Subject: Robot arm on a mobile bench for our hire fleet

Hello,

We hire machine-tending equipment to job shops by the week. We need a collaborative robot arm, with its gripping tool, on a wheeled workbench. Two people push it up to a lathe and it loads and unloads all shift. It will be knocked and dragged over sills. We want 200 a year.

The arm must carry 10 kg at its tool face, gripping tool included, with 5 kg left for the workpiece. Blanks are oily steel, 40 to 160 mm across; resetting by hand between batches is fine. Finished part and new blank must change places in one visit to the chuck. The chuck's centre may lie 1,050 mm from the arm's base axis and 900 to 1,150 mm above the floor. The base should swing at 120°/s, and base and tool must each turn a full turn both ways. We need 0.1 mm repeatability, and the arm must feel a blank meet its stop. If power fails, neither arm nor work may drop. The arm should be IP54. Many sites have no compressed air.

Overall length is 1,700 mm at most, the unit must pass a 950 mm doorway, and the total is under 250 kg. The work surface should be 700 to 850 mm high, carry 600 N, and locate at least 18 blanks of 40 or 85 mm. Allow 300 N below it for our control box.

That box gives 48 V, 10 A (30 A for seconds), through a six-pole M23 plug; typical draw should stay within 350 W. Our stands take the arm on four M8 on a 170 mm circle, with two 8 mm pins. Our tools use ISO 9409-1-50-4-M6 and an eight-pin M8 plug, 24 V, briefly 2 A.

The builder is a small machine-building shop. Its lathe and mill cannot repeat a precision bearing fit from piece to piece, and it has no deburring line. Our depot must be able to exchange a joint with hand tools.

Regards,
Fleet manager

---

**What 10 kg does at full stretch**

The shoulder sets the scale of everything, so I start there. The chuck and the far corner of a tray call for links of 612.7 and 571.55 mm. With both level, and the workpiece held out beyond the tool's own axis, the load's centre can lie 1.45 m out: 10 kg × 9.81 × 1.45 = 142 N m. I estimate the links beyond the shoulder at 22 kg, with a moment of (13.1 × 0.23 + 4.0 × 0.94 + 4.7 × 1.2) × 9.81 = 122 N m. The shoulder therefore holds about 264 N m. The same sum gives about 122 N m at the elbow and 29 N m at the first wrist axis.

A workpiece has to arrive at any place and any angle, so the arm has six axes. One joint size for all six would be simplest to stock, but the large gear and motor weigh 4.1 kg against 0.9 kg for the small. Three large ones at the wrist would add 9.8 kg at 1.18 m, or 113 N m, and take the shoulder past its 330 N m peak. Six sizes would be a misery for a hire depot. I settle on three: large for base and shoulder, medium for the elbow, small for the wrists.

**One turning joint, three sizes**

Each joint has a hollow strain wave gear with its own crossed roller bearing, and a frameless motor. A planetary train would need several stages for the same ratio and would leave little room for a way through the middle. I want that way, because leads outside the arm get torn off in hire use. The ratio is 101, so 120°/s at the base is 20 × 101 = 2,020 rpm at the motor. The large motor's rated 3.6 N m × 101 = 364 N m; the 270 N m rating needs 74 % of that to come through, which is to be measured.

The brake sits on the motor shaft, where 101 times less torque is needed. A sprung pin slides between the teeth of a star when power goes. Disc springs clamp the star between friction washers, so a knock slips it and spares the gear. In the large joint, 2 faces × 0.3 × 302 N × 21 mm = 3.8 N m, or about 385 N m at the joint. That is above the peak torque and well above the 264 N m to be held. The medium brake slips at about 220 N m and the small at 65.

Two magnetic rings face the drive board from either side. One turns with the motor. The other sits on a tube that brings the output's motion back through the hollow shaft, so the control sees the real joint angle. The leads run down that tube and are tied on both sides of each joint, so no plug takes the twist. A wrist gives only about 108 mm of tube. Thin cores that bear 3,400° per metre allow 367° there, against the 360° asked.

The housings are A356 sand castings. The motor's sleeve stands inside a room that continues out through the neck, which a core forms and a cutter cannot reach round. Die-casting tools make no sense at 200 to 400 of a kind a year. Sand casting asks for walls of 4 to 4.5 mm and chills at the thick boss round the brake pin. Gear, motor and rear bearing seats are bored in one chucking. The front bearing's flange fits that bore with 0.01 mm radial play, which this shop cannot repeat, and the bearings' own seats are as fine. So a precision shop does that whole chucking and finishes the flanges and shafts, at extra cost. The caps are moulded in PC-ABS with 1.5° draft and stop on brass pillars, which limit the squeeze on their foam gaskets.

For the upper arm and forearm I use aluminium tube with welded, turned collars. The upper tube is 110 mm across with a 5 mm wall; 385 N m over 41,400 mm³ gives 9 MPa, so stiffness governs, not strength. Every seam is a spigot in a skirt, with one dowel and ten radial screws under a rubber band. Where the upper arm begins, that moment bends the seam, and the worst M5 carries 2 × 385 / 0.068 / 10 = 1.1 kN.

**Two workpieces, one visit**

With one gripper the arm must take the part out, put it down and come back. I fit two three-jaw centric grippers back to back; half a turn of the last axis swaps them. They are electric, since there is no air, and a self-locking scroll holds the work without current.

A jaw that covers 40 to 160 mm in one go needs 60 mm of travel, which is 10 s at 6 mm/s. I use 10 mm of travel and move the fingers between threads 8 mm apart. Wherever a blank falls, at least 1 mm of opening and 1 mm of closing remain.

The base jaws give 950 N in all. The grip is 76 mm above their guides, which hold 32.5 mm of each jaw, or 27.5 mm with the jaw 5 mm out. So 950 / (1 + 2 × 0.15 × 76 / 27.5) = about 520 N arrives at worst, and 555 N at best. At friction 0.25, 520 N holds 130 N along an oily blank, 2.6 times the weight of 5 kg. That relies on the fingers' teeth; smooth oily steel gives about 0.1, or 52 N, barely the weight. Pull tests on oily blanks must prove it, or the fingers need sharper teeth: at just under 5 kg the tool has no weight to spare for a stronger gripper.

The grippers hang from the inner side of a yoke, with their axis 60 mm from the tool face. On a plate against the tool face, one jaw rail would run 59 mm back beside the wrist. Behind the tool face, a four-spoked flexure with strain gauges feels the contact.

**A bench that the arm cannot tip**

The arm stands near one end, 143 mm in. In the middle it would spend 725 of its 1,050 mm crossing its own bench when docked end-on. The end position also leaves one clear tray of 20 nests at 160 mm pitch.

Tipping is worst over the long side, where the levelling feet stand 330 mm from the centre line. The bench's 180 kg resists with 59 kg m. Links and load, 32 kg in all, ask 26.9 − 32 × 0.33 = 16 kg m. With the arm level, a stop at the brake's 385 N m asks 39.2 − 10.6 = 29. With it upright, the links also push with about 310 N at 1.03 m, which asks about 61, but for some 0.2 s only: a foot may lift for a moment, too briefly to tip the bench. The feet take the load while it works; castors, two fixed and two swivelling, are for moving.

The frame is 6 mm steel channel and angle, bolted to folded 3 mm end panels. A welded frame would need truing after welding, and a bent end could not be unbolted and exchanged. The 6 mm wall takes M6 threads directly. The riser's four M10 bolts pass through the 10 mm aluminium top into a cross member and an end angle, so the plate does not carry the arm's moment: 385 / 0.27 = 1.4 kN on the worst bolt, with the arm over a corner. With no deburring line, edges that hands or leads meet are broken on the mill, and the panel returns by hand.

**Supply, assembly and depot work**

The 48 V lead comes through a coupler under the top and up through the riser. Power cores are 1 mm² as far as the elbow, then split into thinner ones. The tool board makes 24 V for the M8 socket.

The bench is bolted up first. Each joint is built aside: shaft, bearings, magnets and gear form a cartridge that slides into the housing from the front, and brake, boards and encoders follow from the rear. The arm then grows outward from the foot. To exchange a joint, the depot opens its cap, cuts the ties, unplugs the leads, rolls the bands aside and undoes the seam screws.

**Check against the email**

- 10 kg, with 5 kg of work: not yet shown. At rest, 264 of 270 N m at the shoulder and 122 of 125 at the elbow leave 2 % on estimated weights, so the links must be weighed and, if heavier, slimmed. The tool weighs just under 5 kg. Only 28 N m is left to accelerate the stretched forearm, so the control slows that pose.
- No air: met. Blanks of 40 to 160 mm: the fingers span 32 to 180 mm; the hold on short ones awaits the pull tests, and long slender ones are missed. A 5 kg blank of 40 mm is about 510 mm long, and its overhang puts 49 N × 0.25 m = 12 N m on 16 mm of grip, which cannot hold it level. It could fall. Three jaws cannot close squarely across a bar, so such blanks need a pair of two-jaw grippers that take them in vees at the middle, within the tool's 5 kg; their grip, mass and clearance at the chuck are to be worked out. One visit: met only while blank and finished part together weigh 5 kg, since both then hang on the arm; for two 5 kg pieces it is missed. Both at 5 kg need a 15 kg arm with larger joints; is 5 kg for each piece, or for the pair?
- Chuck position: met. At 1,150 mm height the wrist alone gets 1,170 mm out.
- 120°/s: met, as 760 W at 3.6 N m is 2,020 rpm. Full turns: met by the joints; lead life in the wrists has little margin and is to be tested.
- 0.1 mm repeatability, contact sensing, IP54, 350 W: to be tested.
- Power failure: missed. Brakes and scrolls hold by calculation, but a joint can turn up to 0.9° before a tooth meets its pin, and from the shoulder that is about 23 mm at full stretch. That can trap a hand, so a spring-applied friction brake must replace pin and star; its room and holding power are to be worked out. Slip torque is to be proved on each joint. Wear brings the small brake close to its 56 N m peak.
- Collaborative use: not shown. Contact forces are to be measured to ISO/TS 15066, and the control must limit the jaws' opening so that no finger fits.
- Length 1,534 mm over the handle; width 800 mm, or 830 with castors swung out; surface at 775 mm: met. Mass about 219 kg by estimate, without the control box: met. With its 300 N it is 249 kg; does your 250 kg include it? Then 1 kg is too little margin on an estimate, and the frame must get lighter.
- Sills: missed. Even 10 mm asks 0.75 × 1.2 kN = 0.9 kN at the 100 mm wheels, too much for two people. How high are yours? Larger wheels or a ramp must follow.
- 20 nests for 40 or 85 mm: met. Full of 5 kg blanks they would exceed 600 N, so the average is 3 kg. Larger blanks have no nest.
- 600 N on top: met; on a 400 mm strip, counting only the 175 mm between nests, 600 × 720 / 4 / 2,920 = 37 MPa of 240. 300 N below: met in strength, at 43 of 235 MPa with the load spread evenly between the rails, but on a 400 mm strip the 3 mm shelf sags about 7 mm, so the box belongs near a rail.
- Control box and tool interfaces: met, by M23 coupler, ISO face and M8 socket with 24 V, 2 A. Stand: the M8 circle is met, but the pins, drawn 120 mm apart, need your positions. Depot exchange: met with 2 to 3 mm hexagon keys, though the arm must then be calibrated again.

The thick boss in each housing is fed through thin walls, so first castings need cutting open.

The model that follows has no friction brakes, two-jaw grippers or help over sills yet. I won't release it before all three are in, the links weighed, the pull tests passed and my questions answered; finishing the seats elsewhere changes no drawing.

design.py (build123d, millimetres) builds the pieces and their assembly, and ends with product, the parts list, where each made piece names the folder of its shop programs. Its other words: bodies: what moves as one, the first standing still; joins: how the copies of a body hold; joints: a tree, each at 0 in the pose drawn; couples: gears, screws, belts and cables; followers: pushed along until they touch; springs: their two ends; order: each copy with the way it comes from, and how far; show: about six seconds of the product at work; carries: the load of its use; yearly: how many are made in a year; spec: the ratings, loads, sizes and flows of such a product; drives: what moves each axis; tools: tool points with their payload; harnesses: wires and cables with their ends, holds and runs, cut to length. Part 1 of 4:

FILE: design.py
import functools
import math
from collections import defaultdict
from typing import NamedTuple

from build123d import *


# ---------------------------------------------------------------- Axes and pose
SHOULDER_HEIGHT = 180.7
UPPER_ARM = 612.7
FOREARM = 571.55
UPPER_OFFSET = 176
FOREARM_OFFSET = 39
WRIST_OFFSET = 174.15
WRIST_DROP = 119.85
TOOL_REACH = 116.55
FOREARM_DIP = 28.5  # degrees below level
ARM_X = 582

# ---------------------------------------------------------------- Threads and fits
PITCH = {2.5: 0.45, 3: 0.5, 4: 0.7, 5: 0.8, 6: 1, 8: 1.25, 10: 1.5, 12: 1.75}
CLEARANCE = {2.5: 2.9, 3: 3.4, 4: 4.5, 5: 5.5, 6: 6.6, 8: 9, 10: 11}
CAP_HEAD = {2.5: 4.5, 3: 5.5, 4: 7, 5: 8.5, 6: 10, 8: 13, 10: 16}
BUTTON_HEAD = {3: 5.7, 4: 7.6, 5: 9.5, 6: 10.5}
HEX_KEY = {2.5: 2, 3: 2.5, 4: 3, 5: 4, 6: 5, 8: 6, 10: 8}
SMALL_HEX_KEY = {3: 2, 4: 2.5, 5: 3, 6: 4, 8: 5}
LOCKING_NUT = {8: (13, 6.8, 9.2), 10: (16, 8.4, 11.4)}  # ISO 7040: across flats, height of the hexagon and overall
SUNK_HEAD = 2.24  # ISO 10642: head across, in thread diameters
SEAM_SINK = 0.25  # seam screws lie this far under the skirt's surface
SLIP = 0.02  # play of a pilot, on the radius
CLOSE = 0.01  # play of a pilot that centres a bearing, on the radius: H6/h5
SPIGOT_PLAY = 0.06  # in a seam, on the radius
GRIP = 0.02  # interference of a press fit, on the radius
GROUND_GRIP = 0.015  # the same on a ground seat
BEARING_GRIP = 0.005  # k5
RUN = 0.03  # play of a running fit, on the radius
DOWEL_GRIP, DOWEL_PLAY = 0.03, 0.03  # a dowel's reamed holes are this much under and over size
BOND = 0.03  # glue line
LEAD = 0.5  # lead-in chamfer

# ---------------------------------------------------------------- Joint modules
SEAM_SCREWS, GEAR_SCREWS, OUTPUT_SCREWS = 10, 12, 16
BAND_GROOVE, BAND_STRETCH = 1.5, 0.01
SEAM_GAP = 0.5
SEAM_DRAW = 0.1  # a skirt's countersinks lie this far past the threads, so that the screws draw the seam shut
SEAM_PIN, SEAM_PIN_LENGTH, SEAM_PIN_OUT = 3, 8, 3  # one dowel clocks each seam
SEAM_CORD, SEAM_CHAMFER = 1.5, 2.05  # an O-ring, squeezed by a sixth in the skirt's chamfer
CAP_WALL, CAP_LIP, CAP_LIP_HEIGHT, CAP_DRAFT, CROWN_FLAT = 2.2, 1.5, 3.5, 1.5, 0.45
CAP_BEAD = ((4.5, 0), (1.3, 0.1), (0.4, 0.4), (0, 0.9))  # the lip's section: how far below its top, and how far in from its edge
CAP_SCREW, CAP_SCREW_LENGTH, CAP_SCOOP_R, CAP_POST_R = 3, 6, 3.6, 5.4
PILLAR_ACROSS, PILLAR_STUD, PILLAR_THREAD, PILLAR_BORE = 5, 6, 5, 6  # hexagon pillars under the caps' screws
GASKET, GASKET_SQUEEZED = 1.5, 1  # closed-cell foam
LUG_R, POST_R, POST_ANGLES = 5, 4, (45, 110, 250, 315)
BEARING_WIDTH, BEARING_SECTION, INNER_RING = 7, 6, 1.9  # series 68
SEAL_WIDTH, NOSE_SEAL_SECTION = 4, 4
X_RING, X_GROOVE_WIDTH, X_GROOVE_DEPTH, X_GROOVE_AT = 2.62, 3, 2.35, 1  # AS568 series 100, in its groove for a turning shaft
GEAR_PILOT, GEAR_RELIEF = 5, 0.5
CAM_SHOULDER, CAM_FLAT = 1, 0.45  # the wave generator's seat: its shoulder, and the depth of its two flats
SPRING_ROOM, BEARING_SHOULDER, BOSS_RIM = 0.7, 1.8, 2
RETAINER, RETAINER_WIDTH, RETAINER_LAP, RETAINER_SCREW, RETAINER_SCREWS = 2, 8, 2, (3, 8), 4
RETAINER_NIP = 0.15  # the front bearing stands this far proud of its seat, more than its width strays
# Both encoders of a joint read a nonius ring with 1.5 mm poles, whose field dies within the board's thickness.
ENCODER_BORE_R, ENCODER_R, ENCODER_HEIGHT, ENCODER_TRACK_R, ENCODER_GAP = 10.5, 17.25, 1.3, 13.5, 1.3
HUB_R, HUB_LIP, HUB_FLANGE, HUB_COLLAR, HUB_SCREW, HUB_SCREW_AT = 18, 0.6, 1.2, 5.2, (2.5, 4), 2.2
MOTOR_HUB_BORE, MOTOR_HUB_WEB, MOTOR_HUB_SCREW_AT = 4.2, 0.8, 2
HUB_SHIM = 0.6  # picked from 0.1 to 1.2, by a depth gauge on the cooling plate, so that the motor's ring lies 0.4 from its chip
PLATE, PAD, BOARD, BOARD_SCREW = 3, 0.6, 1.6, 3
BOARD_LIFT, LIFT_WASHER_R = 0.5, 3.5  # washers in the pad take the screws' force
BRAKE_TEETH, BRAKE_TOOTH_ROOT, BRAKE_TOOTH_TIP, BRAKE_PLAY, LINING = 4, 11, 4, 0.1, 0.8
# Three packs of disc springs in series work short of the crest of their curve, so that they share the travel: 0.4 of wear takes about a tenth of their force.
SPRING_PACKS, SPRING_RISE, SPRING_PRESS = 3, 0.35, 0.15  # the rise is what is left of each cone when fitted
CLUTCH_SHIM = 0.5  # picked from 0.1 to 1.2 to the measured stack; the slip torque is then proved with a torque wrench
# A star that runs at full speed strikes the pin with 0.3 J at most, about 3 kN, which the guide bush takes within 2 of the blow.
PIN_D, PIN_LENGTH, PIN_BORE, PIN_BORE_DEPTH, PIN_VENT, PIN_EDGE = 6, 9, 4, 6, 1.5, 0.2
PIN_STROKE, PIN_CLEAR = 3, 0.8  # released, it lies this far under the star
GUIDE_D, GUIDE_LENGTH, GUIDE_BOSS_R = 10, 10, 8  # the bush is DIN 179 A 6 x 10
PIN_SPRING_D, PIN_SPRING_WIRE, PIN_SPRING_COILS, PIN_SPRING_FREE = 3.5, 0.3, 9, 14.5  # 1.3 N set, 2.1 released: 2 mm while a gap of the star passes
PIN_SPRING_FITTED = GUIDE_LENGTH - PIN_LENGTH + PIN_BORE_DEPTH
# 48 V for 50 ms give 1250 ampere-turns and 3.7 N at the open gap (2.4 hot); chopped to 15 %, 1.1 W hold with 7 N (4.5 hot).
SOLENOID_OHMS, SOLENOID_HOLD = 48, 0.15
SOLENOID_D, SOLENOID_LENGTH, SOLENOID_THREAD, SOLENOID_PITCH = 15, 20, 8, 0.75
PLUNGER_D, PLUNGER_LENGTH, SOLENOID_POLE = 7, 10, 6
ROD_D, ROD_OFFSET = 2, 1.8  # the plunger's rod stands outside the star's teeth, so it takes no blow
BUSH_LENGTH = 10
BUSH_FREE, JOURNAL_PLAY = 0.055, 0.07  # on the radius: pressed in, the bore closes to E10 and leaves 0.1 round the axle's journal
BRIDGE, BRIDGE_WIDTH, BRIDGE_WAIST, BRIDGE_EYE_R, BRIDGE_POSTS = 2, 5, 3, 3.5, (250, 45)  # the leads are tied to it
BRIDGE_SPACER, BRIDGE_SPACER_R, WAIST_ANGLE, TONGUE, TONGUE_TIE = 15, 3, 275, 17, 11.5


class DiscSpring(NamedTuple):
    """Of the series for ball bearings; newtons as it is fitted, at two thirds of its travel or less."""
    outer: float
    bore: float
    thickness: float
    free_height: float
    newtons: float


class Circlip(NamedTuple):
    """DIN 471, or a plain snap ring without lugs, with its groove."""
    thickness: float
    groove_d: float
    groove_width: float
    back: float
    lug: float = 0


class Module:
    """One size of joint. Z runs along its axis toward the cap, X along its neck; the origin is where the two cross."""

    def __init__(self, **sizes):
        self.__dict__.update(sizes)
        self.skirt_r = self.radius - BAND_GROOVE
        self.band_bore_r = round(self.skirt_r * (1 - BAND_STRETCH), 1)
        self.spigot_r = self.skirt_r - self.screw - 1
        self.throat_r = self.spigot_r - 2 * self.screw
        self.socket = self.band - 2
        self.spigot = self.socket - 0.3
        self.inner_r = self.radius - self.wall
        self.sleeve_r = self.stator_r + self.wall
        self.seat_r = self.shaft_r + BEARING_SECTION
        self.rotor_seat_r = self.shaft_r + 1.75
        self.cam_r = self.shaft_r - CAM_SHOULDER
        self.shaft_bore_r = self.axle_r + 0.5
        self.nose_seal_r = self.nose_r + NOSE_SEAL_SECTION
        self.axle_boss_r = self.nose_seal_r + 2.5
        self.seam_pin_r = self.spigot_r - self.screw
        self.cap_circle_r = self.radius - 7
        self.post_circle_r = self.sleeve_r - 2.5
        self.edge = -self.mouth - self.band
        self.floor = self.edge + self.socket
        self.gear_front = self.floor + self.disc
        self.nose_seal_z = self.gear_front - SEAL_WIDTH
        self.gear_back = self.gear_front + self.gear_length
        self.ring_front = self.gear_back - self.ring_length
        self.cam_back = self.gear_front + 1 + self.cam_width
        self.ledge = self.gear_back + self.screw
        self.ledge_top = self.ledge + 3 * self.screw + 3
        self.front_bearing_z = self.ledge - BEARING_WIDTH - (RETAINER if self.snap_ring else 0)
        self.stator_front = self.ledge + 2
        self.stator_back = self.stator_front + self.stator_length
        self.stack_front = self.stator_front + self.end_turn
        self.stack_back = self.stator_back - self.end_turn
        self.leads_r = self.stator_r - 5
        self.rear_wall = self.stator_back + 1.5
        self.boss_top = self.rear_wall + BEARING_WIDTH + SPRING_ROOM + BEARING_SHOULDER
        self.collar_top = self.boss_top + 0.5
        self.spring_pack = self.springs * self.spring.thickness + SPRING_RISE
        self.clutch_z = self.collar_top + SPRING_PACKS * self.spring_pack - SPRING_PRESS
        self.brake_z = self.clutch_z + self.brake_plate + LINING
        self.guide_top = self.brake_z - PIN_CLEAR
        self.guide_z = self.guide_top - GUIDE_LENGTH
        self.clutch_room_r = self.brake_r - GUIDE_D / 2 - 2
        self.solenoid_r = self.brake_r + ROD_OFFSET
        self.clutch_top = self.brake_z + self.brake_thickness + LINING + self.brake_plate
        self.circlip_z = self.clutch_top + CLUTCH_SHIM
        self.shaft_end = self.circlip_z + self.circlip.thickness + 0.2 + MOTOR_HUB_BORE
        self.motor_hub_z = self.shaft_end + HUB_SHIM - MOTOR_HUB_BORE
        self.encoder_z = self.shaft_end + HUB_SHIM + MOTOR_HUB_WEB
        self.board_z = self.encoder_z + ENCODER_HEIGHT + ENCODER_GAP
        self.board_top = self.board_z + BOARD
        self.plate_z = self.board_z - BOARD_LIFT - PLATE
        self.hub_z = self.board_top + ENCODER_GAP
        self.axle_end = self.hub_z + ENCODER_HEIGHT + HUB_COLLAR
        self.hub_top = self.axle_end + self.bell
        self.bridge_z = self.board_top + BRIDGE_SPACER


class Tube(NamedTuple):
    """A thin tube with a turned collar welded to each end; its length runs from seam to seam."""
    name: str
    wide: Module
    narrow: Module
    length: float
    radius: float
    bore_r: float


LARGE = Module(
    name="Large", radius=75.5, mouth=80.5, neck=81.5, band=14, blend=4,
    rim=57.5, rim_slope=21, crown=90, crown_tilt=5, cap_edge=10, scoop=7, cap_angles=(30, 90, 150, 210, 270, 330),
    wall=4.5, screw=5, seam_at=6.5, seam_length=16, disc=9, output_length=20, gear_screw_length=40,
    gear=32, gear_r=71, gear_length=42, ring_length=25, spline_r=55, flexspline_r=41, cam_width=13,
    gear_circle_r=66, output_circle_r=50, land_r=71, shaft_seal_r=20, gear_grams=(1250, 1100, 350),
    stator_r=50, stator_bore_r=28, stator_length=42, end_turn=7, motor_grams=(1150, 290),
    bearing=6806, shaft_r=15, nose_r=13, flat_r=14, bush_r=11.5, axle_r=10, axle_bore_r=8.5, bell=3.5, x_ring=162,
    snap_ring=Circlip(1.5, 29, 1.6, 2.3),  # the gear thrusts with 207 N either way, so the front bearing is held both ways
    brake_r=34, brake_thickness=2, brake_plate=2, clutch_r=26, shim_r=21, circlip=Circlip(1.5, 28.6, 1.6, 3.5, 5),
    springs=2, spring=DiscSpring(46.5, 30.5, 0.6, 1.5, 151),  # the brake slips at 3.8 N m, 385 at the joint
    board_r=60, board_flat=55, plug_r=38, motor_plug=19, lead_hole=14, pillars=(8, 25, 45),
    rated=270, peak=330, speed=120, motor="3.6 N m rated, 4.6 peak, 760 W", amps=15)
MEDIUM = Module(
    name="Medium", radius=59, mouth=64, neck=62, band=12, blend=2.5,
    rim=39.5, rim_slope=24, crown=69, crown_tilt=6, cap_edge=8.5, scoop=6, cap_angles=(45, 135, 225, 315),
    wall=4, screw=4, seam_at=5.4, seam_length=12, disc=7, output_length=16, gear_screw_length=30,
    gear=25, gear_r=55, gear_length=32, ring_length=18, spline_r=42.5, flexspline_r=31.5, cam_width=10,
    gear_circle_r=51, output_circle_r=38.5, land_r=55, shaft_seal_r=16.5, gear_grams=(580, 520, 180),
    stator_r=38, stator_bore_r=22, stator_length=30, end_turn=5, motor_grams=(520, 120),
    bearing=6805, shaft_r=12.5, nose_r=11, flat_r=11.7, bush_r=9.5, axle_r=8.5, axle_bore_r=7, bell=3, x_ring=157,
    snap_ring=Circlip(1.2, 24.2, 1.3, 1.75),  # the gear thrusts with 120 N either way, so the front bearing is held both ways
    brake_r=30, brake_thickness=1.5, brake_plate=1.5, clutch_r=20.5, shim_r=17.5, circlip=Circlip(1.2, 23.9, 1.3, 3, 4.4),
    springs=2, spring=DiscSpring(39.6, 25.5, 0.5, 1.3, 109),  # the brake slips at 2.2 N m, 220 at the joint
    board_r=52, board_flat=47, plug_r=31, motor_plug=12, lead_hole=12, pillars=(12, 35),
    rated=125, peak=150, speed=180, motor="1.65 N m rated, 2.2 peak, 520 W", amps=10)
SMALL = Module(
    name="Small", radius=47, mouth=56, neck=53.35, band=10.5, blend=6,
    rim=32.5, rim_slope=24, crown=58, crown_tilt=5, cap_edge=8, scoop=5.5, cap_angles=(60, 180, 300),
    wall=4, screw=3, seam_at=4.3, seam_length=10, disc=5, output_length=12, gear_screw_length=25,
    gear=17, gear_r=40, gear_length=26, ring_length=16, spline_r=30, flexspline_r=21.5, cam_width=8,
    gear_circle_r=37, output_circle_r=27, land_r=43, shaft_seal_r=14, gear_grams=(280, 230, 60),
    stator_r=30, stator_bore_r=17.5, stator_length=24, end_turn=4, motor_grams=(250, 55),
    bearing=6804, shaft_r=10, nose_r=8.5, flat_r=9.3, bush_r=8, axle_r=7, axle_bore_r=6, bell=2, x_ring=153,
    snap_ring=None,  # the wave spring presses harder than the gear's thrust of 66 N
    brake_r=24.5, brake_thickness=1.5, brake_plate=1, clutch_r=16.5, shim_r=14, circlip=Circlip(1.2, 19, 1.3, 2.6, 4),
    springs=1, spring=DiscSpring(31.7, 20.4, 0.4, 1.1, 81),  # the brake slips at 0.65 N m, 65 at the joint
    board_r=41.5, board_flat=38, plug_r=25, motor_plug=12, lead_hole=9, pillars=(12, 35),
    rated=40, peak=56, speed=180, motor="0.53 N m rated, 0.9 peak, 170 W", amps=4.5)
MODULES = (LARGE, MEDIUM, SMALL)
GEAR_RATIO = 101
LONG_NECK = WRIST_OFFSET - FOREARM_OFFSET - SMALL.mouth - SMALL.band  # wrist 2

# ---------------------------------------------------------------- Foot, tubes and elbow
FOOT_R, FOOT_RIM, FOOT_CONE_TOP = 95, 15, 80
FOOT_HEIGHT = SHOULDER_HEIGHT - LARGE.mouth - LARGE.band
FOOT_CIRCLE_R, FOOT_BOLT_ANGLES, FOOT_PINS = 85, (45, 135, 225, 315), ((60, 10), (-60, 10))
FOOT_BOLT_HOLE, FOOT_BOLT_SEAT, FOOT_COUNTERBORE = 8.5, 12, 14
FOOT_PIN, FOOT_PIN_HOLE, FOOT_PIN_DEPTH, FOOT_PIN_SLOT = 8, 8.03, 11, 12  # one hole and one slot
FOOT_NOTCH_R, FOOT_NOTCH_FLOOR = 8.5, 20
FOOT_ROOM_R, FOOT_CEILING, FOOT_WEB = 50, 48, 10
FOOT_FLOOR = FOOT_CEILING + FOOT_WEB
FOOT_LOBE_STEPS = ((83, 30), (78, FOOT_CEILING))  # (radius, depth); a smooth slope
FOOT_LOBE_R, FOOT_BOLT_BOSS_R, FOOT_PIN_BOSS_R = 12, 13, 10
FOOT_GATE, FOOT_GATE_HEIGHT = 16, 13  # a way through the rim, for a lead that leaves sideways
FOOT_CLAMP_HOLES = [(side * x, y) for side in (-1, 1) for x, y in ((19, 14), (21.5, 36))]
GLAND_FLANGE_R, GLAND_FLANGE, GLAND_HEXAGON, GLAND_CIRCLE_R, GLAND_ANGLES = 15, 2, 14, 11.5, (30, 150, 270)
GLAND_HOLE = 13
EARTH_SCREW, EARTH_AT, EARTH_LUG = 4, (0, -36), 0.8  # inside the foot
UPPER_TUBE = Tube("Upper", LARGE, MEDIUM, UPPER_ARM - LARGE.neck - MEDIUM.neck, 55, 50)
FOREARM_TUBE = Tube("Forearm", MEDIUM, SMALL, FOREARM - MEDIUM.neck - SMALL.neck, 43, 40.5)
COLLAR_SPIGOT, COLLAR_WALL, COLLAR_PLAY = 6, 3, 0.2  # a collar's spigot centres the tube and backs the weld
TIE_MOUNT, TIE_MOUNT_HEIGHT, TIED_NEAR, TIED_FAR = 12.5, 4, 62, 42
ELBOW_BEND = 60
ELBOW_SIDE = UPPER_OFFSET - FOREARM_OFFSET - MEDIUM.mouth - MEDIUM.band

# ---------------------------------------------------------------- Tool unit: Z runs outward from its seam
TOOL_R = 46
TOOL_FACE = TOOL_REACH - SMALL.mouth - SMALL.band
TOOL_FRONT, TOOL_CHAMFER, TOOL_GAP = TOOL_FACE - 6.5, (4, 2.5), 0.5
TOOL_FLANGE_BACK = 37.5
TOOL_LEDGE, TOOL_LEDGE_TOP, TOOL_LEDGE_R = 20.5, 25.5, 20
FLEXURE_R, FLEXURE, FLEXURE_HUB_R, FLEXURE_RING_R, FLEXURE_SWEEP = 40, 8, 15, 27, 36
FLEXURE_CIRCLE_R, HUB_CIRCLE_R, HUB_PILOT_R = 31.5, 10, 5
HUB_DOWEL_R, HUB_DOWEL_ANGLES, DOWEL, DOWEL_LENGTH = 11.5, (90, 270), 4, 10
TOOL_BOARD_R, TOOL_BOARD_CIRCLE_R, TOOL_BOARD_LIFT = 28, 24, 0.5
TOOL_BOARD_WINDOW = (-17, 0, 10)  # x, y, diameter: the gauges' leads pass here
TIE_POST, TIE_POST_AT, TIED_AT = 18, (0, -4.35), 15.5  # on the tool board, beside the axis
TOOL_PLUGS = {"power": (0, 1, 180), "data": (6, 0, 270), "socket": (17, 0, 90), "gauges": (-9.75, 0, 270)}  # x, y, turn
TOOL_NETS = ("AI2", "AI3", "DI1", "DI0", "+24V", "DO1", "DO0", "GND")  # pins 1 to 8 of the M8 tool socket
GAUGE_NETS = ("+3V3", "GND", *(f"BRIDGE{k}" for k in range(1, 9)))
SOCKET_Z, SOCKET_SEAT_R, SOCKET_FLAT_FROM, SOCKET_THREAD, SOCKET_PITCH, SOCKET_HEIGHT = 11, 45, 4, 8, 0.5, 8
SOCKET_COLLAR_R, SOCKET_COLLAR, SOCKET_SPANNER = 5.25, 1.5, 9
# ISO 9409-1-50-4-M6
ISO_SPIGOT_R, ISO_RECESS_R, ISO_RECESS, ISO_CIRCLE_R, ISO_PIN, ISO_PIN_DEPTH, ISO_SINK = 31.5, 15.75, 6, 25, 6, 7, 7

# ---------------------------------------------------------------- Double gripper
SPACER_LENGTH = 84
SPACER_PILOT, SPACER_THROAT_R, SPACER_FLOOR, SPACER_BORE_R, YOKE_RECESS_R = 4, 12.5, 3, 18, 20
YOKE_WIDTH, YOKE_LENGTH, YOKE_THICKNESS, YOKE_BOSS, YOKE_HOLE = 62, 146, 13, 18, 12
YOKE_SCREW_SEAT = 103.5  # from the tool face
GRIPPER_R, GRIPPER_FLAT, GRIPPER_BASE, GRIPPER_HEIGHT = 55, 42, 32, 42
GRIPPER_SCREWS = [(y, z) for y in (-18, 18) for z in (10, 31)]
GRIPPER_AXIS = SPACER_LENGTH + YOKE_BOSS - GRIPPER_FLAT
SCROLL_R, SCROLL_Z, SCROLL_LEAD = 30, 22, 4
JAW_ANGLES, JAW_STROKE = (0, 120, 240), (-4, 6)
GRIP_FORCE, JAW_SPEED, GRIP_AMPS, RUNNING_AMPS = 950, 6, 1.5, 0.3
JAW_WIDTH, JAW_FROM, JAW_TO, JAW_DEPTH, JAW_RISE = 22, 12, 54, 14, 11
JAW_NECK, JAW_FOOT, JAW_FOOT_HEIGHT, JAW_HEEL = 12, 17, 6, 9.5  # the T is narrow, so that it runs from near the centre out to the flat
YOKE_RELIEF = 20  # room for the T of an open jaw
GRIPPER_PLUG_ANGLE, GRIPPER_PLUG_Z, GRIPPER_PLUG = 12, 30, 4  # sunk screws, each side of a lobe's middle
RAIL_WIDTH, RAIL_HEIGHT, RAIL_FROM, RAIL_TO, RAIL_KEY = 34, 17, 17, 108, 1.5
JAW_TOP = GRIPPER_HEIGHT + JAW_RISE + RAIL_KEY
RAIL_SCREWS, RAIL_SCREW_SEAT, RAIL_DOWEL_X = [(x, y) for x in (25, 49) for y in (-7, 7)], 10, 29
RELIEF_FROM, RELIEF, RELIEF_CORNER = 57, 9, 8  # a rail is hollowed where it overhangs its jaw
FINGER_PLACES = range(37, 102, 8)  # closer than a jaw's stroke, so that every diameter from 32 to 180 can be gripped
FINGER_R, FINGER_HEIGHT = 17, 47
FINGER_BORE, FINGER_FLOOR, FINGER_SCREW = 31, 4, 5
FINGER_TEETH, TOOTH_PITCH, TOOTH_GAP, TOOTH_DEPTH, FIRST_TOOTH = 14, 1.2, 0.8, 0.4, 2.2  # from the tip

# ---------------------------------------------------------------- Bench
TOP_LENGTH, TOP_WIDTH, TOP, TOP_Z = 1450, 800, 10, 775
NEST_R, NEST_DEPTH, NEST_PITCH, NEST_FIRST = 45, 3.5, 160, -625
INNER_NEST_R, INNER_NEST_DEPTH = FINGER_PLACES[0] - FINGER_R + 0.5, 7  # for the blank that the fingers are set to
NESTS = [(NEST_FIRST + i * NEST_PITCH, j * NEST_PITCH) for i in range(4) for j in range(-2, 3)]
FRAME_TOP = TOP_Z - TOP
PANEL_X, PANEL_Y, PANEL_BOTTOM, PANEL, PANEL_BEND = 713, 388, 142, 3, 3
RETURN_X, RETURN_NOTCH_X, RETURN_NOTCH = 578, 666, 22
RETURN_HOLE_X, RETURN_HOLES, RETURN_HOLE = 603, (275, 380, 534, 638), 8
RETURN_SLOT_X, RETURN_SLOT = 680, (32, 7)
RETURN_SLOTS = {1: (299, 339, 526, 566), -1: (349, 389, 576, 616)}
RETURN_BOLT_X, RETURN_BOLT_Z = (620, 663), (177, 730)
ANGLE_BOLTS = [(side * y, z) for side in (-1, 1) for y, z in ((150, 752), (300, 752), (300, 714), (300, 676), (255, 676))]
BEAM_BOLTS = [(side * y, 173) for side in (-1, 1) for y in (260, 305)]
PANEL_HOLES, PANEL_HOLE = [(side * 356, z) for side in (-1, 1) for z in (241, 665)], 13
CABLE_SLOT, CABLE_SLOT_TOP = 40, 272
SECTION_WALL, FLANGE = 6, 40
LONG_RAIL, TOP_RAIL_HEIGHT, LOW_RAIL_HEIGHT = 1360, 65, 75
RAIL_Y = PANEL_Y - PANEL
RAIL_HOLE_Y = 360
TOP_NOTCHES, TOP_NOTCH = (105, 315, 525, 645), (26, 13, 6)  # places each side; width, depth, corner
LOW_NOTCHES, LOW_NOTCH = (150, 440), (32, 20, 12)
NOTCH_REACH, NOTCH_BEVEL = 8, 2
TOP_SCREW_X, SHELF_SCREW_X, MEMBER_SCREW_Y = (225, 545), (220, 620), 240
SHELF, SHELF_Z, SHELF_GAP = 3, PANEL_BOTTOM + LOW_RAIL_HEIGHT, 2
END_ANGLE = (50, 100, 680)  # flange, leg, length
MEMBER_HEIGHT, MEMBER_LENGTH, MEMBER_COPE, SHIM = 60, 740, 28, 1
BEAM_FROM, BEAM_WIDTH, BEAM_TOP, BEAM_BEND, BEAM_SLOT = 455, 750, 195, 8, 40
BEAM_Z = PANEL_BOTTOM - SECTION_WALL
CASTER_X, CASTER_Y, CASTER_HOLES, CASTER_PLATE = 520, 330, (80, 60), (100, 85, 4)
WHEEL_R, WHEEL_WIDTH, WHEEL_HUB_R, AXLE_R, CASTER_TRAIL = 50, 38, 38, 6, 35
AXLE_NUT, AXLE_NUT_HEIGHT = 13, 5
LEG_X, LEG, LEG_HEIGHT, LEG_SCREW_X = 660, 50, 62, 16
PAD_R, STEM, STEM_TOP = 27, 12, 110
HANDLE_D, HANDLE_WALL, HANDLE_Y, HANDLE_OUT, HANDLE_BEND, HANDLE_Z, HANDLE_FOOT = 25, 2, 215, 80, 40, 716, 3
PEG_Y, PEG_Z = 96, 606
RISER, RISER_HEIGHT, RISER_CORNER, RISER_BORE_R = 245, 75, 27, 35
RISER_BOLT, RISER_BOLT_SEAT, RISER_COUNTERBORE = 95, 60, 18
MEMBER_X = ARM_X - RISER_BOLT
ANGLE_SCREW_X = ARM_X + RISER_BOLT
BRACKET, BRACKET_WIDTH, BRACKET_DROP, BRACKET_SCREW_Y = 4, 60, 52, 18
COUPLER_HOLE, COUPLER_FLANGE, COUPLER_SCREWS, COUPLER_HEIGHT = 23.5, 35, 28.3, 22
BRACKET_SCREW_Z = FRAME_TOP - MEMBER_HEIGHT / 2

X, Y, Z = Vector(1, 0, 0), Vector(0, 1, 0), Vector(0, 0, 1)
ON_FLOOR = (Align.CENTER, Align.CENTER, Align.MIN)
SIDES = (-1, 1)


# ================================================================ Shared features
def polar(radius, angle, z=0):
    return Vector(radius * math.cos(math.radians(angle)), radius * math.sin(math.radians(angle)), z)


def around(count, first=0):
    return [first + 360 * k / count for k in range(count)]


def both_sides(places):
    return sorted(side * place for side in SIDES for place in places)


def outline(points, plane=Plane.XZ):
    """A closed sketch through points; a third number rounds that corner."""
    with BuildSketch(plane) as sketch:
        Polygon(*[point[:2] for point in points], align=None)
        for u, v, radius in (point for point in points if len(point) == 3):
            fillet(sketch.vertices().sort_by_distance((u, v, 0))[0], radius)
    return sketch.sketch


def ring_profile(inner, outer, start, end):
    return [(inner, start), (outer, start), (outer, end), (inner, end)]


def turned(profile):
    """A body of revolution about Z through (radius, z) points."""
    with BuildPart() as body:
        revolve(outline(profile), Axis.Z)
    return body.part


class Drilling(NamedTuple):
    """A drilled hole: depth is that of the full diameter, sink the countersink across."""
    at: Vector
    along: Vector
    d: float
    depth: float
    sink: float = 0
    thread: float = 0
    thread_depth: float = 0
    pitch: float = 0
    reamed: bool = False


def tapped(at, along, size, length, pitch=None):
    pitch = pitch or PITCH[size]
    return Drilling(Vector(at), along, round(size - pitch + 0.01, 1), length + 2 * pitch, 0, size, length, pitch)


def tapped_through(at, along, size, wall, pitch=None):
    return tapped(at, along, size, wall + 2 * (pitch or PITCH[size]), pitch)


def clear(at, along, size, wall, sunk=False):
    return Drilling(Vector(at), along, CLEARANCE[size], wall + 0.5, SUNK_HEAD * size * sunk)


def dowel_hole(at, along, size, depth, tight):
    return Drilling(Vector(at), along, size - DOWEL_GRIP if tight else size + DOWEL_PLAY, depth, size + 0.6, reamed=True)


def drill(holes):
    """Cuts the holes from the part that is being built."""
    cutters = []
    for hole in holes:
        r, mouth_r = hole.d / 2, (hole.thread or hole.d) / 2
        mouth = [(hole.sink / 2 + 0.2, -0.2), (mouth_r, hole.sink / 2 - mouth_r)] if hole.sink else [(mouth_r, -0.2)]
        if hole.thread:
            mouth += [(mouth_r, hole.thread_depth), (r, hole.thread_depth)]
        cutter = turned([(0, -0.2), *mouth, (r, hole.depth), (0, hole.depth + 0.6 * r)])
        cutters.append(Plane(hole.at, z_dir=hole.along).location * Rot(0, 0, 45) * cutter)
    add(cutters, mode=Mode.SUBTRACT)


def threads(holes):
    return [{"male": False, "d": h.thread, "pitch": h.pitch, "from": h.at, "to": h.at + h.along * h.thread_depth} for h in holes]


# A seam: a spigot in a skirt, clocked by a dowel on X and held by a ring of radial countersunk screws under a rubber band.
# Its plane lies on the spigot's shoulder, with Z along the spigot.
SEAM_ANGLES = around(SEAM_SCREWS, 180 / SEAM_SCREWS)


def seam_places(s, seam, radius):
    centre = seam.from_local_coords((0, 0, s.seam_at))
    points = [seam.from_local_coords(polar(radius, angle, s.seam_at)) for angle in SEAM_ANGLES]
    return [(point, (centre - point).normalized()) for point in points]


def spigot_holes(s, seam):
    return [*(tapped_through(at, inward, s.screw, s.spigot_r - s.throat_r) for at, inward in seam_places(s, seam, s.spigot_r)),
            dowel_hole(seam.from_local_coords((s.seam_pin_r, 0, s.spigot)), -seam.z_dir, SEAM_PIN, SEAM_PIN_LENGTH - SEAM_PIN_OUT + 1, tight=True)]


def skirt_holes(s, seam):
    sink = SUNK_HEAD * s.screw + 2 * SEAM_SINK
    return [*(Drilling(at, inward, CLEARANCE[s.screw], s.skirt_r - s.spigot_r + 0.5, sink) for at, inward in seam_places(s, seam.offset(SEAM_DRAW), s.skirt_r)),
            Drilling(seam.from_local_coords((s.seam_pin_r, 0, s.socket)), seam.z_dir, SEAM_PIN + 0.1, SEAM_PIN_OUT + 0.2, SEAM_PIN + 0.8)]


def spigot_points(s, shoulder):
    """From the shoulder's root over the spigot to its throat."""
    r, end = s.spigot_r - SPIGOT_PLAY, shoulder + s.spigot
    return [(r, shoulder), (r, end - LEAD), (r - LEAD, end), (s.throat_r, end)]


def skirt_points(s, edge):
    """From the socket's floor out round the skirt's edge."""
    return [(s.spigot_r, edge + s.socket), (s.spigot_r, edge + SEAM_CHAMFER), (s.spigot_r + SEAM_CHAMFER, edge), (s.skirt_r, edge)]


# ================================================================ Joint housing and cap
NECK_PLANE = Plane((0, 0, 0), x_dir=Z, z_dir=X)
GEAR_ANGLES, OUTPUT_ANGLES = around(GEAR_SCREWS, 180 / GEAR_SCREWS), around(OUTPUT_SCREWS)


def rim_plane(s, lift=0):
    slope = math.radians(s.rim_slope)
    return Plane((0, 0, s.rim), x_dir=(math.cos(slope), 0, math.sin(slope)), z_dir=(-math.sin(slope), 0, math.cos(slope))).offset(lift)


def rim_height(s, x):
    return s.rim + x * math.tan(math.radians(s.rim_slope))


def crown_drop(s, r):
    """The cap's top is flat in the middle and falls away toward its edge."""
    return (r - CROWN_FLAT * s.radius) ** 2 / (9 * s.radius)


def cap_screws(s):
    """For each screw of a cap: the seat of its head, the spot face on the housing's lug, and the length of the pillar between them."""
    screws, rows = [], sorted({min(angle, 360 - angle) for angle in s.cap_angles})
    for angle in s.cap_angles:
        at, pillar = polar(s.cap_circle_r, angle), s.pillars[rows.index(min(angle, 360 - angle))]
        seat = round(s.crown + at.X * math.tan(math.radians(s.crown_tilt)) - crown_drop(s, s.cap_circle_r) - s.scoop, 1)
        screws.append((at + Z * seat, at + Z * (seat - CAP_WALL - pillar), pillar))
    return screws


def lugs(s, radius, z=0):
    """Ears that run from each cap screw out through the wall."""
    with BuildSketch(Plane.XY.offset(z)) as sketch:
        for angle in s.cap_angles:
            with Locations(polar(s.cap_circle_r + 6, angle)):
                SlotCenterToCenter(12, 2 * radius, rotation=angle)
    return sketch.sketch


def housing_skin(s, neck, stock=0):
    """The barrel and its neck, with the cap's end still square. Their blend has one radius."""
    with BuildPart() as skin:
        with Locations((0, 0, -s.mouth - stock)):
            Cylinder(s.radius, s.mouth + s.crown + 10 + 2 * stock, align=ON_FLOOR, rotation=(0, 0, 180))
        barrel = skin.edges()
        with Locations(NECK_PLANE):
            Cone(s.radius - 1, s.radius + stock / neck, neck + stock, align=ON_FLOOR, rotation=(0, 0, 180))
        fillet([edge for edge in skin.edges().filter_by(GeomType.BSPLINE) if edge not in barrel], s.blend)
    return skin.part


def housing_posts(s, stock=0):
    """The board's posts, and a rib from the bearing's boss out round the guide of the brake's pin."""
    with BuildPart() as posts:
        with BuildSketch(Plane.XY.offset(s.rear_wall + 1)), Locations((-s.brake_r, 0)):
            Circle(GUIDE_BOSS_R)
            Rectangle(s.brake_r - s.seat_r + 1, 2 * GUIDE_BOSS_R, align=(Align.MIN, Align.CENTER))
        extrude(amount=s.guide_top + stock - s.rear_wall - 1)
        with Locations([polar(s.post_circle_r, angle, s.ledge) for angle in POST_ANGLES]):
            Cylinder(POST_R, s.plate_z + stock - s.ledge, align=ON_FLOOR)
    return posts.solids()


def housing_room(s, neck, stock=0, prints=1):
    """The cored room under the cap, round the motor's sleeve and out through the neck."""
    top = rim_height(s, s.radius) + stock + prints
    with BuildPart() as room:
        with Locations(NECK_PLANE):
            Cylinder(s.inner_r - 1, neck - s.wall - 1, align=ON_FLOOR)
        split(bisect_by=Plane.XY.offset(-0.6 * s.radius))
        with Locations(NECK_PLANE):
            Cylinder(s.throat_r, neck + s.spigot + stock + prints, align=ON_FLOOR)
        revolve(outline(ring_profile(0, s.radius + 0.5, -s.mouth, s.ledge_top)), Axis.Z, mode=Mode.SUBTRACT)
        with BuildSketch(Plane.XY.offset(s.ledge_top)):
            Circle(s.inner_r)
        extrude(amount=top - s.ledge_top)
        for angle, (_, spot, _) in zip(s.cap_angles, cap_screws(s)):
            ear = lugs(s, LUG_R, spot.Z - 15).faces().sort_by_distance(spot)[0]
            extrude(ear, top - spot.Z + 15, dir=Z, mode=Mode.SUBTRACT)
        wall_top, boss_r = s.rear_wall + s.wall, s.seat_r + s.wall
        revolve(outline([(0, s.ledge), (s.sleeve_r, s.ledge), (s.sleeve_r, wall_top, 2), (boss_r, wall_top, 3),
                         (boss_r, s.boss_top + BOSS_RIM), (0, s.boss_top + BOSS_RIM)]), Axis.Z, mode=Mode.SUBTRACT)
        add(housing_posts(s, stock), mode=Mode.SUBTRACT)
    return room.part


def housing_bores(s):
    """Seats of gear, stator and rear bearing, from the mouth inward."""
    relief_r, pilot, spring = s.land_r + GEAR_RELIEF, s.gear_back - GEAR_PILOT, s.boss_top - BEARING_SHOULDER
    return [(relief_r + 0.3, -s.mouth), (relief_r, -s.mouth + 0.3), (relief_r, pilot + s.gear_r - relief_r), (s.gear_r, pilot), (s.gear_r, s.ledge),
            (s.stator_r + LEAD, s.ledge), (s.stator_r, s.ledge + LEAD), (s.stator_r, s.stack_back),
            (s.stator_r - 1, s.stack_back), (s.stator_r - 1, s.rear_wall),
            (s.seat_r + LEAD, s.rear_wall), (s.seat_r, s.rear_wall + LEAD), (s.seat_r, spring),
            (s.seat_r - 2.5, spring), (s.seat_r - 2.5, s.boss_top)]


def housing_holes(s, neck):
    return [*(tapped(polar(s.gear_circle_r, angle, s.ledge), Z, s.screw, 2 * s.screw + 1.5) for angle in GEAR_ANGLES),
            *(tapped(polar(s.post_circle_r, angle, s.plate_z), -Z, BOARD_SCREW, 9) for angle in POST_ANGLES),
            *(tapped(spot, -Z, CAP_SCREW, PILLAR_STUD + 1) for _, spot, _ in cap_screws(s)),
            *spigot_holes(s, NECK_PLANE.offset(neck))]


def make_housing(s, neck=None):
    neck, groove = neck or s.neck, X_GROOVE_AT - s.mouth
    with BuildPart() as housing:
        add(housing_skin(s, neck))
        split(bisect_by=rim_plane(s), keep=Keep.BOTTOM)
        add(NECK_PLANE.location * turned([(s.throat_r - 1, neck), *spigot_points(s, neck)[:-1], (s.throat_r - 1, neck + s.spigot)]))
        add(housing_room(s, neck), mode=Mode.SUBTRACT)
        add(housing_posts(s))
        revolve(outline([(0, -s.mouth), *housing_bores(s), (0, s.boss_top)]), Axis.Z, mode=Mode.SUBTRACT)
        revolve(outline(ring_profile(0, s.clutch_room_r, s.boss_top, s.brake_z)), Axis.Z, mode=Mode.SUBTRACT)
        with Locations((-s.brake_r, 0, s.guide_top)):
            CounterSinkHole((GUIDE_D - DOWEL_GRIP) / 2, GUIDE_D / 2 + 0.3, GUIDE_LENGTH, 90)
        revolve(outline(ring_profile(0, s.land_r + X_GROOVE_DEPTH, groove, groove + X_GROOVE_WIDTH)), Axis.Z, mode=Mode.SUBTRACT)
        with Locations([spot for _, spot, _ in cap_screws(s)]):
            Cylinder(PILLAR_BORE / 2, 10, align=ON_FLOOR, mode=Mode.SUBTRACT)
        with Locations((s.leads_r, 0, s.rear_wall - LEAD)):  # the stator's leads go ahead of it through the rear wall
            Cylinder(s.lead_hole / 2, s.wall + 3, align=ON_FLOOR, mode=Mode.SUBTRACT)
        drill(housing_holes(s, neck))
    return housing.part


@functools.cache
def cap_dome(s, inset):
    """The cap's drafted side and tilted crown, inset from the outside; it reaches below the rim."""
    flat_r, reach = CROWN_FLAT * s.radius, 1.4 * s.radius
    low, height = rim_height(s, -s.radius) - 3, 1.3 * s.radius
    with BuildPart() as dome:
        with Locations((0, 0, low)):
            Cone(s.radius + 0.5 - inset, s.radius + 0.5 - inset - height * math.tan(math.radians(CAP_DRAFT)), height, align=ON_FLOOR)
        tilted = Pos(0, 0, s.crown - inset) * Rot(0, -s.crown_tilt, 0)
        with BuildSketch(Plane(tilted * Plane.XZ.location)):
            with BuildLine():
                arc = TangentArc((flat_r, 0), (reach, -crown_drop(s, reach)), tangent=(1, 0))
                Polyline(arc @ 1, (reach, height), (0, height), (0, 0), arc @ 0)
            make_face()
        revolve(axis=tilted.z_axis, mode=Mode.SUBTRACT)
        fillet(dome.edges().filter_by(GeomType.BSPLINE), s.cap_edge - inset)
    return dome.part


def cap_outside(s):
    """The cap as a solid: dome, beaded lip, and a scoop through its edge for each screw."""
    stretch, base = 1 / math.cos(math.radians(s.rim_slope)), rim_plane(s, GASKET_SQUEEZED)
    with BuildPart() as cap:
        for below, inset in CAP_BEAD:
            radius = s.radius + CAP_LIP - inset
            with BuildSketch(Plane(base.origin + Z * (CAP_LIP_HEIGHT - below) + base.x_dir * (-base.origin.X * stretch), base.x_dir, base.z_dir)):
                Ellipse(radius * stretch, radius)
        loft(ruled=True)
        add(cap_dome(s, 0))
        split(bisect_by=base)
        for seat, _, _ in cap_screws(s):
            extrude(lugs(s, CAP_SCOOP_R, seat.Z).faces().sort_by_distance(seat)[0], s.scoop + 3, dir=Z, taper=-3, mode=Mode.SUBTRACT)
    return cap.part


def cap_inside(s):
    """The room in the cap, with the bores of its hollow posts, which slip over the pillars and stop on them."""
    low, draft = rim_height(s, -s.radius) - 2, math.tan(math.radians(0.6))
    with BuildPart() as room:
        add(cap_dome(s, CAP_WALL))
        for ear in lugs(s, CAP_POST_R, s.crown + 8).faces():
            extrude(ear, s.crown + 12 - low, dir=-Z, taper=0.6, mode=Mode.SUBTRACT)
        for seat, _, _ in cap_screws(s):
            under, hole_r = seat.Z - CAP_WALL, CLEARANCE[CAP_SCREW] / 2
            with Locations((seat.X, seat.Y)):
                add(turned([(0, low), (PILLAR_BORE / 2 + draft * (under - low), low), (PILLAR_BORE / 2, under), (hole_r + 0.05, under), (hole_r, seat.Z), (0, seat.Z)]))
        revolve(outline(ring_profile(0, s.radius, low - 2, low + 0.5)), Axis.Z)
    return room.part


def make_cap(s):
    with BuildPart() as cap:
        add(cap_outside(s))
        add(cap_inside(s), mode=Mode.SUBTRACT)
    return cap.part


def make_gasket(s):
    """Flat, in the plane of the rim."""
    stretch, lean = 1 / math.cos(math.radians(s.rim_slope)), GASKET / 2 * math.tan(math.radians(s.rim_slope))
    eyes = [(seat.X * stretch + lean, seat.Y) for seat, _, _ in cap_screws(s)]
    with BuildPart() as gasket:
        with BuildSketch():
            Ellipse(s.radius * stretch, s.radius)
            Ellipse(s.inner_r * stretch, s.inner_r, mode=Mode.SUBTRACT)
            with Locations(eyes):
                Ellipse((LUG_R + 0.5) * stretch, LUG_R + 0.5)
                Ellipse(PILLAR_BORE / 2 * stretch + lean, PILLAR_BORE / 2, mode=Mode.SUBTRACT)
        extrude(amount=GASKET)
    return gasket.part


def make_band(s):
    """It covers a seam's screws, captive between the two shoulders; drawn with its free bore, and flush outside."""
    return turned(ring_profile(s.band_bore_r, s.radius, 0, s.band - SEAM_GAP))


def o_ring(bore_r, cord):
    with BuildPart() as ring:
        Torus(bore_r + cord / 2, cord / 2)
    return ring.part


def make_seam_o_ring(s):
    return o_ring(s.spigot_r, SEAM_CORD)


# ================================================================ Made pieces inside a joint
def bell_mouth(s, bore_r, end, out):
    """Where the leads leave the axle, so that they meet no edge."""
    return [(bore_r, end - out * s.bell), (bore_r, end - out * 0.6 * s.bell, 0.8 * s.bell), (bore_r + 0.6 * s.bell, end)]


def output_flange_profile(s):
    """Its hub takes the cable axle and the seal on the motor shaft's nose; the socket round the hub is still solid."""
    step, back = -s.mouth - SEAM_GAP, s.gear_front + 2
    return [*bell_mouth(s, s.axle_bore_r, s.edge, -1), (s.skirt_r, s.edge), (s.skirt_r, step), (s.land_r, step),
            (s.land_r, back - LEAD), (s.land_r - LEAD, back), (s.spline_r + LEAD, back), (s.spline_r, back - LEAD), (s.spline_r, s.gear_front),
            (s.nose_seal_r + 0.3, s.gear_front), (s.nose_seal_r, s.gear_front - 0.3), (s.nose_seal_r, s.nose_seal_z),
            (s.axle_r + 0.3, s.nose_seal_z), (s.axle_r, s.nose_seal_z - 0.3), (s.axle_r, s.edge + s.bell)]


def output_flange_holes(s):
    return [*(clear(polar(s.output_circle_r, angle, s.floor), Z, s.screw, s.disc) for angle in OUTPUT_ANGLES),
            *skirt_holes(s, Plane.XY.offset(s.edge))]


def make_output_flange(s):
    with BuildPart() as flange:
        revolve(outline(output_flange_profile(s)), Axis.Z)
        revolve(outline([(s.axle_boss_r, s.edge), (s.axle_boss_r, s.floor), *skirt_points(s, s.edge)[:-1]]), Axis.Z, mode=Mode.SUBTRACT)
        drill(output_flange_holes(s))
    return flange.part


def shaft_seal_z(s):
    return s.front_bearing_z - (s.snap_ring.thickness + 1 if s.snap_ring else 1.5) - SEAL_WIDTH

def front_flange_profile(s):
    """It is centred by the same bore of the housing as the gear. A bearing retainer lies in a recess, clear of the stator."""
    nose, seal_r, r, recess_r = shaft_seal_z(s), s.shaft_seal_r, s.gear_r - CLOSE, s.seat_r + RETAINER_WIDTH + 0.5
    hub_r, mouth = (recess_r + 2, s.ledge - RETAINER - RETAINER_NIP) if s.snap_ring else (s.seat_r + 3.5, s.ledge)
    recess = [(recess_r, s.ledge), (recess_r, mouth)] if s.snap_ring else []
    return [(s.shaft_r + 3, nose + SEAL_WIDTH), (seal_r, nose + SEAL_WIDTH), (seal_r, nose + LEAD), (seal_r + LEAD, nose),
            (hub_r - LEAD, nose), (hub_r, nose + LEAD), (hub_r, s.gear_back), (r, s.gear_back), (r, s.ledge - LEAD), (r - LEAD, s.ledge), *recess,
            (s.seat_r + LEAD, mouth), (s.seat_r, mouth - LEAD), (s.seat_r, s.front_bearing_z), (s.shaft_r + 3, s.front_bearing_z)]


def retainer_screws(s, z):
    return [polar(s.seat_r + RETAINER_WIDTH / 2, angle, z) for angle in around(RETAINER_SCREWS) if s.snap_ring]


def front_flange_holes(s):
    size, length = RETAINER_SCREW
    return [*(clear(polar(s.gear_circle_r, angle, s.ledge), -Z, s.screw, s.ledge - s.gear_back) for angle in GEAR_ANGLES),
            *(tapped(at, -Z, size, length - 1) for at in retainer_screws(s, s.ledge - RETAINER - RETAINER_NIP))]


def make_front_flange(s):
    with BuildPart() as flange:
        revolve(outline(front_flange_profile(s)), Axis.Z)
        drill(front_flange_holes(s))
    return flange.part


def retainer_face(s):
    with BuildSketch() as sketch:
        Circle(s.seat_r + RETAINER_WIDTH)
        Circle(s.seat_r - RETAINER_LAP, mode=Mode.SUBTRACT)
    return sketch.sketch


def retainer_holes(s):
    return [clear(at, -Z, RETAINER_SCREW[0], RETAINER, sunk=True) for at in retainer_screws(s, RETAINER)]


def make_bearing_retainer(s):
    """It clamps the front bearing's outer ring in the front flange; the rear bearing floats on its wave spring."""
    with BuildPart() as retainer:
        extrude(retainer_face(s), RETAINER)
        drill(retainer_holes(s))
    return retainer.part


def motor_shaft_profile(s):
    shoulder = s.front_bearing_z + BEARING_WIDTH
    nose, front, cam_r, r = s.nose_seal_z + 0.5, s.gear_front + 1, s.cam_r + GROUND_GRIP, s.shaft_r + BEARING_GRIP
    return [(s.shaft_bore_r, nose), (s.nose_r - 0.3, nose), (s.nose_r, nose + LEAD), (s.nose_r, front),
            (cam_r - 0.3, front), (cam_r, front + LEAD), (cam_r, s.cam_back), (r - 0.15, s.cam_back), (r, s.cam_back + LEAD),
            (r, shoulder), (s.rotor_seat_r, shoulder), (s.rotor_seat_r, s.stack_front - 2), (s.rotor_seat_r + 1.5, s.stack_front - 2),
            (s.rotor_seat_r + 1.5, s.stack_front), (s.rotor_seat_r, s.stack_front), (s.rotor_seat_r, s.rear_wall - LEAD),
            (s.rotor_seat_r - 0.3, s.rear_wall), (r, s.rear_wall), (r, s.shaft_end - LEAD), (r - 0.3, s.shaft_end),
            (s.bush_r + 0.3, s.shaft_end), (s.bush_r, s.shaft_end - LEAD), (s.bush_r, s.shaft_end - BUSH_LENGTH), (s.shaft_bore_r, s.shaft_end - BUSH_LENGTH)]


def shaft_grooves(s):
    """By what lies in each, as (radius, from, to)."""
    top = s.circlip_z + s.circlip.thickness
    grooves = {"circlip": (s.circlip.groove_d / 2, top - s.circlip.groove_width, top)}
    if s.snap_ring:
        front = s.front_bearing_z - s.snap_ring.thickness
        grooves["snap ring"] = (s.snap_ring.groove_d / 2, front, front + s.snap_ring.groove_width)
    return grooves


def shaft_flats(s):
    """Pairs of flats, as (half the width across, from, to): one drives the wave generator, one the brake's plates."""
    return [(s.cam_r - CAM_FLAT, s.gear_front, s.cam_back), (s.flat_r, s.collar_top, s.shaft_end + 1)]


def make_motor_shaft(s):
    with BuildPart() as shaft:
        revolve(outline(motor_shaft_profile(s)), Axis.Z)
        for groove_r, start, end in shaft_grooves(s).values():
            revolve(outline(ring_profile(groove_r, s.shaft_r + 1, start, end)), Axis.Z, mode=Mode.SUBTRACT)
        for half, start, end in shaft_flats(s):
            with Locations([(side * (half + 1), 0, start) for side in SIDES]):
                Box(2, 2 * s.shaft_r, end - start, align=ON_FLOOR, mode=Mode.SUBTRACT)
    return shaft.part


def axle_lands(s):
    """As (radius, from, to): the head, which is pressed into the output flange's hub down to the floor; the tail bush's journal; the encoder hub's seat."""
    return [(s.axle_r + GROUND_GRIP, s.edge + s.bell, s.nose_seal_z), (s.axle_r - JOURNAL_PLAY, s.nose_seal_z, s.board_top), (s.axle_r - SLIP, s.board_top, s.axle_end)]


def cable_axle_profile(s):
    (head_r, nose, neck), (journal_r, _, step), (seat_r, _, end) = axle_lands(s)
    return [(s.axle_bore_r, nose), (head_r - 0.3, nose), (head_r, nose + LEAD), (head_r, neck), (journal_r, neck), (journal_r, step),
            (seat_r, step), (seat_r, end - LEAD), (seat_r - 0.2, end), (s.axle_bore_r + LEAD, end), (s.axle_bore_r, end - 2 * LEAD)]


def make_cable_axle(s):
    return turned(cable_axle_profile(s))


HUB_SCREW_ANGLE, MOTOR_HUB_SCREW_ANGLE = 215, 180  # a key reaches them over the low side of the rim


def ring_seat(back, out):
    """The lip that centres an encoder ring, from the face that the ring is bonded to out to the hub's rim."""
    return [(ENCODER_R + BOND, back), (ENCODER_R + BOND, back + out * HUB_LIP), (HUB_R, back + out * HUB_LIP)]


def encoder_hub_profile(s):
    back, collar_r = s.hub_z + ENCODER_HEIGHT, s.axle_r + HUB_SCREW[1]
    return [(s.axle_r, back + 0.3), (s.axle_r + 0.3, back), *ring_seat(back, -1), (HUB_R, back + HUB_FLANGE), (collar_r, back + HUB_FLANGE),
            (collar_r, s.hub_top - 1), (collar_r - 1, s.hub_top), *bell_mouth(s, s.axle_r, s.hub_top, 1)[:0:-1]]


def encoder_hub_holes(s):
    return [tapped_through(polar(s.axle_r + HUB_SCREW[1], HUB_SCREW_ANGLE, s.axle_end - HUB_SCREW_AT), -polar(1, HUB_SCREW_ANGLE), *HUB_SCREW)]


def make_encoder_hub(s):
    """It slides on the axle, 1.2 either way, and is locked with its ring on a 0.4 plastic feeler over the chip. It comes off to free the board."""
    with BuildPart() as hub:
        revolve(outline(encoder_hub_profile(s)), Axis.Z)
        drill(encoder_hub_holes(s))
    return hub.part


def motor_hub_profile(s):
    bore_r = s.shaft_r + SLIP
    return [(s.bush_r - 0.5, s.encoder_z), *ring_seat(s.encoder_z, 1), (HUB_R, s.motor_hub_z), (bore_r + 0.3, s.motor_hub_z), (bore_r, s.motor_hub_z + 0.3),
            (bore_r, s.shaft_end + HUB_SHIM), (s.bush_r - 0.5, s.shaft_end + HUB_SHIM)]


def motor_hub_holes(s):
    return [tapped_through(polar(HUB_R, MOTOR_HUB_SCREW_ANGLE, s.motor_hub_z + MOTOR_HUB_SCREW_AT), -polar(1, MOTOR_HUB_SCREW_ANGLE), HUB_SCREW[0], HUB_R - s.shaft_r)]


def make_motor_hub(s):
    """It carries the motor's encoder ring, stops on a shim on the shaft's end, and comes off to free the brake."""
    with BuildPart() as hub:
        revolve(outline(motor_hub_profile(s)), Axis.Z)
        drill(motor_hub_holes(s))
    return hub.part


def brake_collar_profile(s):
    start, bore_r = s.rear_wall + BEARING_WIDTH, s.shaft_r + RUN
    return [(bore_r, start + LEAD), (bore_r + 0.3, start), (s.rotor_seat_r, start), (s.rotor_seat_r, s.collar_top), (bore_r, s.collar_top)]


def make_brake_collar(s):
    return turned(brake_collar_profile(s))


def make_brake_ring(s):
    """A light star whose tapered teeth strike the brake's pin. Disc springs clamp it between two friction washers, so that the rotor slips on."""
    root, tip = s.clutch_r - 1.5, s.brake_r - 0.2
    tooth = [(root, -BRAKE_TOOTH_ROOT / 2), (tip, -BRAKE_TOOTH_TIP / 2, LEAD), (tip, BRAKE_TOOTH_TIP / 2, LEAD), (root, BRAKE_TOOTH_ROOT / 2)]
    with BuildPart() as ring:
        with BuildSketch() as star:
            Circle(s.clutch_r)
            add([outline(tooth, Plane.XY.rotated((0, 0, angle))) for angle in around(BRAKE_TEETH, 180 / BRAKE_TEETH)])
            fillet([flank.vertices().sort_by_distance((0, 0, 0))[0] for flank in star.edges().filter_by(GeomType.LINE) if flank.length > BRAKE_TOOTH_TIP], 3)
            Circle(s.shaft_r + BRAKE_PLAY, mode=Mode.SUBTRACT)
        extrude(amount=s.brake_thickness)
    return ring.part


def brake_pin_profile(stock=0):
    r = PIN_D / 2 - SLIP + stock
    return [(PIN_BORE / 2, 0), (r - 0.3 - stock, 0), (r, 0.3 + stock), (r, PIN_LENGTH - PIN_EDGE - stock), (r - PIN_EDGE - stock, PIN_LENGTH),
            (PIN_VENT / 2, PIN_LENGTH), (PIN_VENT / 2, PIN_BORE_DEPTH), (PIN_BORE / 2, PIN_BORE_DEPTH)]


def make_brake_pin():
    """Hardened and ground, hollow for its spring, and vented. The spring lifts it between the star's teeth; it is drawn held down, as under power."""
    return turned(brake_pin_profile())


def flatted(radius, half):
    """A round with two flats."""
    with BuildSketch() as sketch:
        Circle(radius)
        Rectangle(2 * half, 3 * radius, mode=Mode.INTERSECT)
    return sketch.sketch


def make_brake_plate(s):
    """One lies each side of the star and turns with the shaft's flats."""
    with BuildPart() as plate:
        Cylinder(s.clutch_r, s.brake_plate, align=ON_FLOOR)
        extrude(flatted(s.shaft_r + BRAKE_PLAY, s.flat_r + BRAKE_PLAY), s.brake_plate, dir=Z, mode=Mode.SUBTRACT)
    return plate.part


def make_friction_washer(s):
    """Cotton phenolic, run dry: friction 0.3 on steel."""
    return turned(ring_profile(s.shaft_r + BRAKE_PLAY, s.clutch_r, 0, LINING))


def plugs(s):
    """Where the sockets stand on a drive board: radius and angle."""
    return {"motor": (s.board_flat - 6, 0), "neck power": (s.plug_r, 76), "axle power": (s.plug_r, 284),
            "neck data": (s.plug_r + 12, 90), "axle data": (s.plug_r + 12, 270), "brake": (s.brake_r + 9, 148)}


def deck(s):
    """The outline that board, pad and cooling plate share: it clears the cap's posts and the wires from the neck."""
    with BuildSketch() as sketch:
        Circle(s.board_r)
        with Locations((s.board_flat + s.radius / 2, 0)):
            Rectangle(s.radius, 2 * s.radius, mode=Mode.SUBTRACT)
        add(lugs(s, CAP_POST_R + 0.6), mode=Mode.SUBTRACT)
        with Locations([polar(s.post_circle_r, angle) for angle in POST_ANGLES]):
            Circle(CLEARANCE[BOARD_SCREW] / 2, mode=Mode.SUBTRACT)
    return sketch.sketch


def plate_face(s):
    """The deck, opened for the encoder ring and under the sockets' pins."""
    with BuildSketch() as sketch:
        add(deck(s))
        Circle(HUB_R + 0.8, mode=Mode.SUBTRACT)
        with Locations((plugs(s)["motor"][0] + 4, 0)):
            RectangleRounded(15, s.motor_plug + 4, 2, mode=Mode.SUBTRACT)
        for radius, angle in (plugs(s)["neck power"], plugs(s)["axle power"]):
            with Locations(polar(radius, angle)):
                RectangleRounded(8, 12, 2, rotation=angle, mode=Mode.SUBTRACT)
    return sketch.sketch


def cooling_plate_holes(s):
    return [tapped_through((-s.solenoid_r, 0, PLATE), -Z, SOLENOID_THREAD, PLATE, SOLENOID_PITCH)]


def make_cooling_plate(s):
    with BuildPart() as plate:
        extrude(plate_face(s), PLATE)
        drill(cooling_plate_holes(s))
    return plate.part
